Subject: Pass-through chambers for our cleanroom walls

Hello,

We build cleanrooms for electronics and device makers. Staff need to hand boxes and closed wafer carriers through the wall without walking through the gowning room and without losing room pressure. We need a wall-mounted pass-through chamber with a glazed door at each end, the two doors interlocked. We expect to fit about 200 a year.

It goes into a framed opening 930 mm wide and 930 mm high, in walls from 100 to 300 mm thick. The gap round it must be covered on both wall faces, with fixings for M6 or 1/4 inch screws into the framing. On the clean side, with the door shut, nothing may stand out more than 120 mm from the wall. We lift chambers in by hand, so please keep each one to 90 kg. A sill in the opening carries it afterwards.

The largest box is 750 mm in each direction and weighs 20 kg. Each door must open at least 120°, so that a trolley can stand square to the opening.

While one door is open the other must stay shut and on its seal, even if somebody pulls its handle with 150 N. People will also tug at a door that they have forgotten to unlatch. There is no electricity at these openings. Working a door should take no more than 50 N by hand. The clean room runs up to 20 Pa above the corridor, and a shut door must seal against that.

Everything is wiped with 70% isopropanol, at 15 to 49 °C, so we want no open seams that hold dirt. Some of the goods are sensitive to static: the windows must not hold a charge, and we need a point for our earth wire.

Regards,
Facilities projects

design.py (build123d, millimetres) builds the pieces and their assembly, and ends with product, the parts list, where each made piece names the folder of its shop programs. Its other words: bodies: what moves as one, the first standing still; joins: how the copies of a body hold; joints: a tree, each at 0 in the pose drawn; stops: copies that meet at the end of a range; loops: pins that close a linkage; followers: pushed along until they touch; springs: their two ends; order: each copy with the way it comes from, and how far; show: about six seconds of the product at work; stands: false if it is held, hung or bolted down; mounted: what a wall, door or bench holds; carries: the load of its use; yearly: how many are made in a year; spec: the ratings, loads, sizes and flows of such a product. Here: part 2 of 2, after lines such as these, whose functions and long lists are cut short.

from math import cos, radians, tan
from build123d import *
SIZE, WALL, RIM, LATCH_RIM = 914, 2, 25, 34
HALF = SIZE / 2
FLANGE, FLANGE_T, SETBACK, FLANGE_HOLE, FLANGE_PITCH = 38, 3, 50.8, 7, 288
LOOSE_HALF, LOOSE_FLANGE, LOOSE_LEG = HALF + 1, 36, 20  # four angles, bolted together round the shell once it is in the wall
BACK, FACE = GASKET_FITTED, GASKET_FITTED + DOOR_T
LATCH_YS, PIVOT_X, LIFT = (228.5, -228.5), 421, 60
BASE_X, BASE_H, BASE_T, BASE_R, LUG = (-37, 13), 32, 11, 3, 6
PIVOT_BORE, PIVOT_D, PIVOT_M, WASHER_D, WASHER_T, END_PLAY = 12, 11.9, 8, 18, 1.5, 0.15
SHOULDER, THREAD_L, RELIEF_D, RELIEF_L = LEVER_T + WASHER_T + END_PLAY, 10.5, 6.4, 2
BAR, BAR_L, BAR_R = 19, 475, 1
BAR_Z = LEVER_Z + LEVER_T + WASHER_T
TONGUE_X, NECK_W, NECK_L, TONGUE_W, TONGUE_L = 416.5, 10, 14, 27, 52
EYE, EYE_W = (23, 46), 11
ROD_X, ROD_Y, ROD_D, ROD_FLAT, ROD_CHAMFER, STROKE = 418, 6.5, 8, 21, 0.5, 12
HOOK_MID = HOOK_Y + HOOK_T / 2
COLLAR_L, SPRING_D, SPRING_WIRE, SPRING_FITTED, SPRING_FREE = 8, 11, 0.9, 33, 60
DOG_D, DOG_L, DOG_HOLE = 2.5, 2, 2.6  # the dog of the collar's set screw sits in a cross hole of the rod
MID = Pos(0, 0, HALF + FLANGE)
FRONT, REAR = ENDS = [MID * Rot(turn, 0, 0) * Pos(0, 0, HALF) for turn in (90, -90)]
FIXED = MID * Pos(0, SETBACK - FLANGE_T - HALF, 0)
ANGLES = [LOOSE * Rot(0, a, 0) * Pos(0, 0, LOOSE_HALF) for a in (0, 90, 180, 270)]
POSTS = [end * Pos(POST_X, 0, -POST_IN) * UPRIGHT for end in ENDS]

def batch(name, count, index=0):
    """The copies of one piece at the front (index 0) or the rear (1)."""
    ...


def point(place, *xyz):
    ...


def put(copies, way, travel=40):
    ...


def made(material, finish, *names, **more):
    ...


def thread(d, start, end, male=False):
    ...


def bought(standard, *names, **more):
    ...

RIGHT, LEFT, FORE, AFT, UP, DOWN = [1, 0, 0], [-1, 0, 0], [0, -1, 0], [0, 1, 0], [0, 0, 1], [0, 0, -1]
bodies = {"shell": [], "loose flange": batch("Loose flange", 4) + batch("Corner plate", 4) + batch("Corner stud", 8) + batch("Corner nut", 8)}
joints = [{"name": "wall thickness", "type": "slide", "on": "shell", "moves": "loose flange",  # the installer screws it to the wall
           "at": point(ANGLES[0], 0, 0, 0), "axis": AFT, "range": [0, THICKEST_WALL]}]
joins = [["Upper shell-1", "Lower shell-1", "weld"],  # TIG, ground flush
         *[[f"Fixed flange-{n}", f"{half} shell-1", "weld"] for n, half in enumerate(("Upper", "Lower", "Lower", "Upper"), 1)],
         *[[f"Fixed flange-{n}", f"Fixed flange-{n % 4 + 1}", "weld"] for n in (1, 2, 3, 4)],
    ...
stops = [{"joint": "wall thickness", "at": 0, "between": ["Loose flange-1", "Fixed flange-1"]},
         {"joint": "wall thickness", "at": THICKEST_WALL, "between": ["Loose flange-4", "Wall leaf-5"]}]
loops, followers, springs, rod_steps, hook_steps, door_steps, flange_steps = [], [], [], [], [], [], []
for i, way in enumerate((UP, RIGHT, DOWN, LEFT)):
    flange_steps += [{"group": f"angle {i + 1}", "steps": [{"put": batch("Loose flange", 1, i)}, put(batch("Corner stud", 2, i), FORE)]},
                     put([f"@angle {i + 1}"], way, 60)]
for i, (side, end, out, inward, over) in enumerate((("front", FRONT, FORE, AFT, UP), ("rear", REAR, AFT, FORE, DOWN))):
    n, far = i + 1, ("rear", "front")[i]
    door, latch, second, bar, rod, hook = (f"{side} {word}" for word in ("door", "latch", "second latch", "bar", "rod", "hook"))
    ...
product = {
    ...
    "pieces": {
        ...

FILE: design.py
        **made("stainless steel 17-4PH", "stainless steel", "Pivot screw",
               threads=[thread(PIVOT_M, [0, 0, -RELIEF_L], [0, 0, -THREAD_L], True)]),
        **made("stainless steel 303", "stainless steel", "Hook post"),
        **made("brass C360", "chrome", "Front latch base", "Rear latch base", threads=[thread(PIVOT_M, [0, 0, BASE_T], [0, 0, 0])]),
        **made("structural steel S355", "chrome", "Latch lever"),
        **made("acetal (POM)", "white plastic", "Rod guide", "End cap", "Latch glide"),
        **bought("ISO7380 M5x8", "Wall leaf screw"),
        **bought("ISO7380 M5x12", "Door leaf screw"),
        **bought("ISO7380 M4x8", "Retainer screw", "Post screw"),
        **bought("ISO7380 M4x12", "Guide screw"),
        **bought("ISO7380 M4x20", "Base screw", "Striker screw"),
        **bought("ISO7380 M4x25", "Catch screw"),
        **bought("ISO7089 M4", "Striker washer"),
        **bought("CLINCH M5", "Wall nut"),
        **bought("CLINCH M4", "Rim nut"),
        **bought("ISO7089 M5", "Earth washer"),
        **bought("STUD M5x8", "Housing stud", "Corner stud", "Earth stud"),  # its head, clinched flush, is left out
        **bought("DIN1587 M5", "Dome nut", "Corner nut", "Earth nut"),
        **bought("DIN1587 M4", "Striker nut"),
        **bought("grooved pin, half length, ISO 8745 3 x 8", "Drive pin"),
        **bought("dog-point set screw ISO 4028 M4 x 6", "Set screw", threads=[thread(4, [0, 0, 0], [0, 0, DOG_L - 6], True)]),
        **bought("ISO4026 M4x12", "Lock screw"),
        **bought("DIN6799 7", "Hook clip"),
        "Thrust washer": {"bought": "acetal shim washer DIN 988 12 x 18 x 1.5", "material": "acetal (POM)", "finish": "white plastic"},
        "Stop collar": {"bought": "shaft collar DIN 705 A 8", "material": "stainless steel 304", "finish": "stainless steel",
                        "threads": [thread(4, [ROD_D, 0, COLLAR_L / 2], [ROD_D / 2, 0, COLLAR_L / 2])]},
    },
    "bodies": bodies, "joins": joins, "joints": joints, "stops": stops, "loops": loops, "followers": followers, "springs": springs,
    "order": [
        {"put": ["Lower shell-1"]}, put(batch("Housing stud", 8), RIGHT), put(batch("Rim nut", 4), AFT),
        put(batch("Rim nut", 4, 1) + ["Earth stud-1"], FORE),
        {"group": "upper half", "steps": [{"put": ["Upper shell-1"]}, put(batch("Wall nut", 12), RIGHT)]},
        put(["@upper half"], [-1, 0, 1], 100),
        *[put([f"Fixed flange-{n}"], way, 60) for n, way in enumerate((UP, RIGHT, DOWN, LEFT), 1)],
        put(["Earth washer-1"], AFT), put(["Earth nut-1"], AFT),
        {"group": "interlock", "steps": [  # built into the housing, which lies open side up on the bench
            {"put": ["Interlock housing-1"]}, put(batch("Rod guide", 4), RIGHT, 60), put(batch("Guide screw", 8), DOWN),
            *rod_steps, *hook_steps]},
        {"put": ["@interlock"], "path": [[-80, 0, 0], [0, -SIZE - 50, 0]]}, put(batch("Dome nut", 8), LEFT, 60),
        *door_steps, *flange_steps, put(batch("Corner plate", 4), AFT), put(batch("Corner nut", 8), AFT)],
    "show": [{"move": {f"{side} {joint}": to}, "seconds": seconds} for side in ("front", "rear")
             for joint, to, seconds in (("latch", LIFT, 0.5), ("door", 95, 1.2), ("door", 0, 1.1), ("latch", 0, 0.4))],
    "carries": [{"on": ["Lower shell-1"], "newtons": 250}],
    "stands": False,
    "mounted": batch("Fixed flange", 4),  # the installer's sill and brackets under the overhang take the weight; on the sill alone it tips
    "spec": {
        "size": [SIZE + 2 * FLANGE, SIZE + 2 * (BAR_Z + BAR), SIZE + 2 * FLANGE], "grams": 99000, "range_c": [15, 49],
        "mates": [["Fixed flange-1", "wall flange", point(FIXED, 0, FLANGE_T, HALF + FLANGE / 2), AFT],
                  ["Loose flange-1", "wall flange", point(ANGLES[0], 0, 0, LOOSE_FLANGE / 2), FORE],
                  ["Lower shell-1", "wall cut-out", point(MID, 0, 0, -HALF), DOWN]],
        "meets": ["isopropanol"],
        "work": [{"drive": f"{side} door", "by": "hand", "out": f"{side} rod", "travel": STROKE} for side in ("front", "rear")],
        "loads": [{"on": "Handle bar-1", "newtons": 200, "way": FORE}, {"on": "Handle bar-2", "newtons": 200, "way": DOWN},
                  {"on": "Pane-2", "newtons": 21, "way": AFT},
                  {"on": "Striker-1", "newtons": 240, "way": AFT, "at": point(FRONT, TONGUE_X, HOOK_MID, BACK - EYE[1])},
                  {"on": "Hook post-1", "newtons": 240, "way": FORE, "at": point(POSTS[0], 0, 0, HOOK_MID)}]},
}
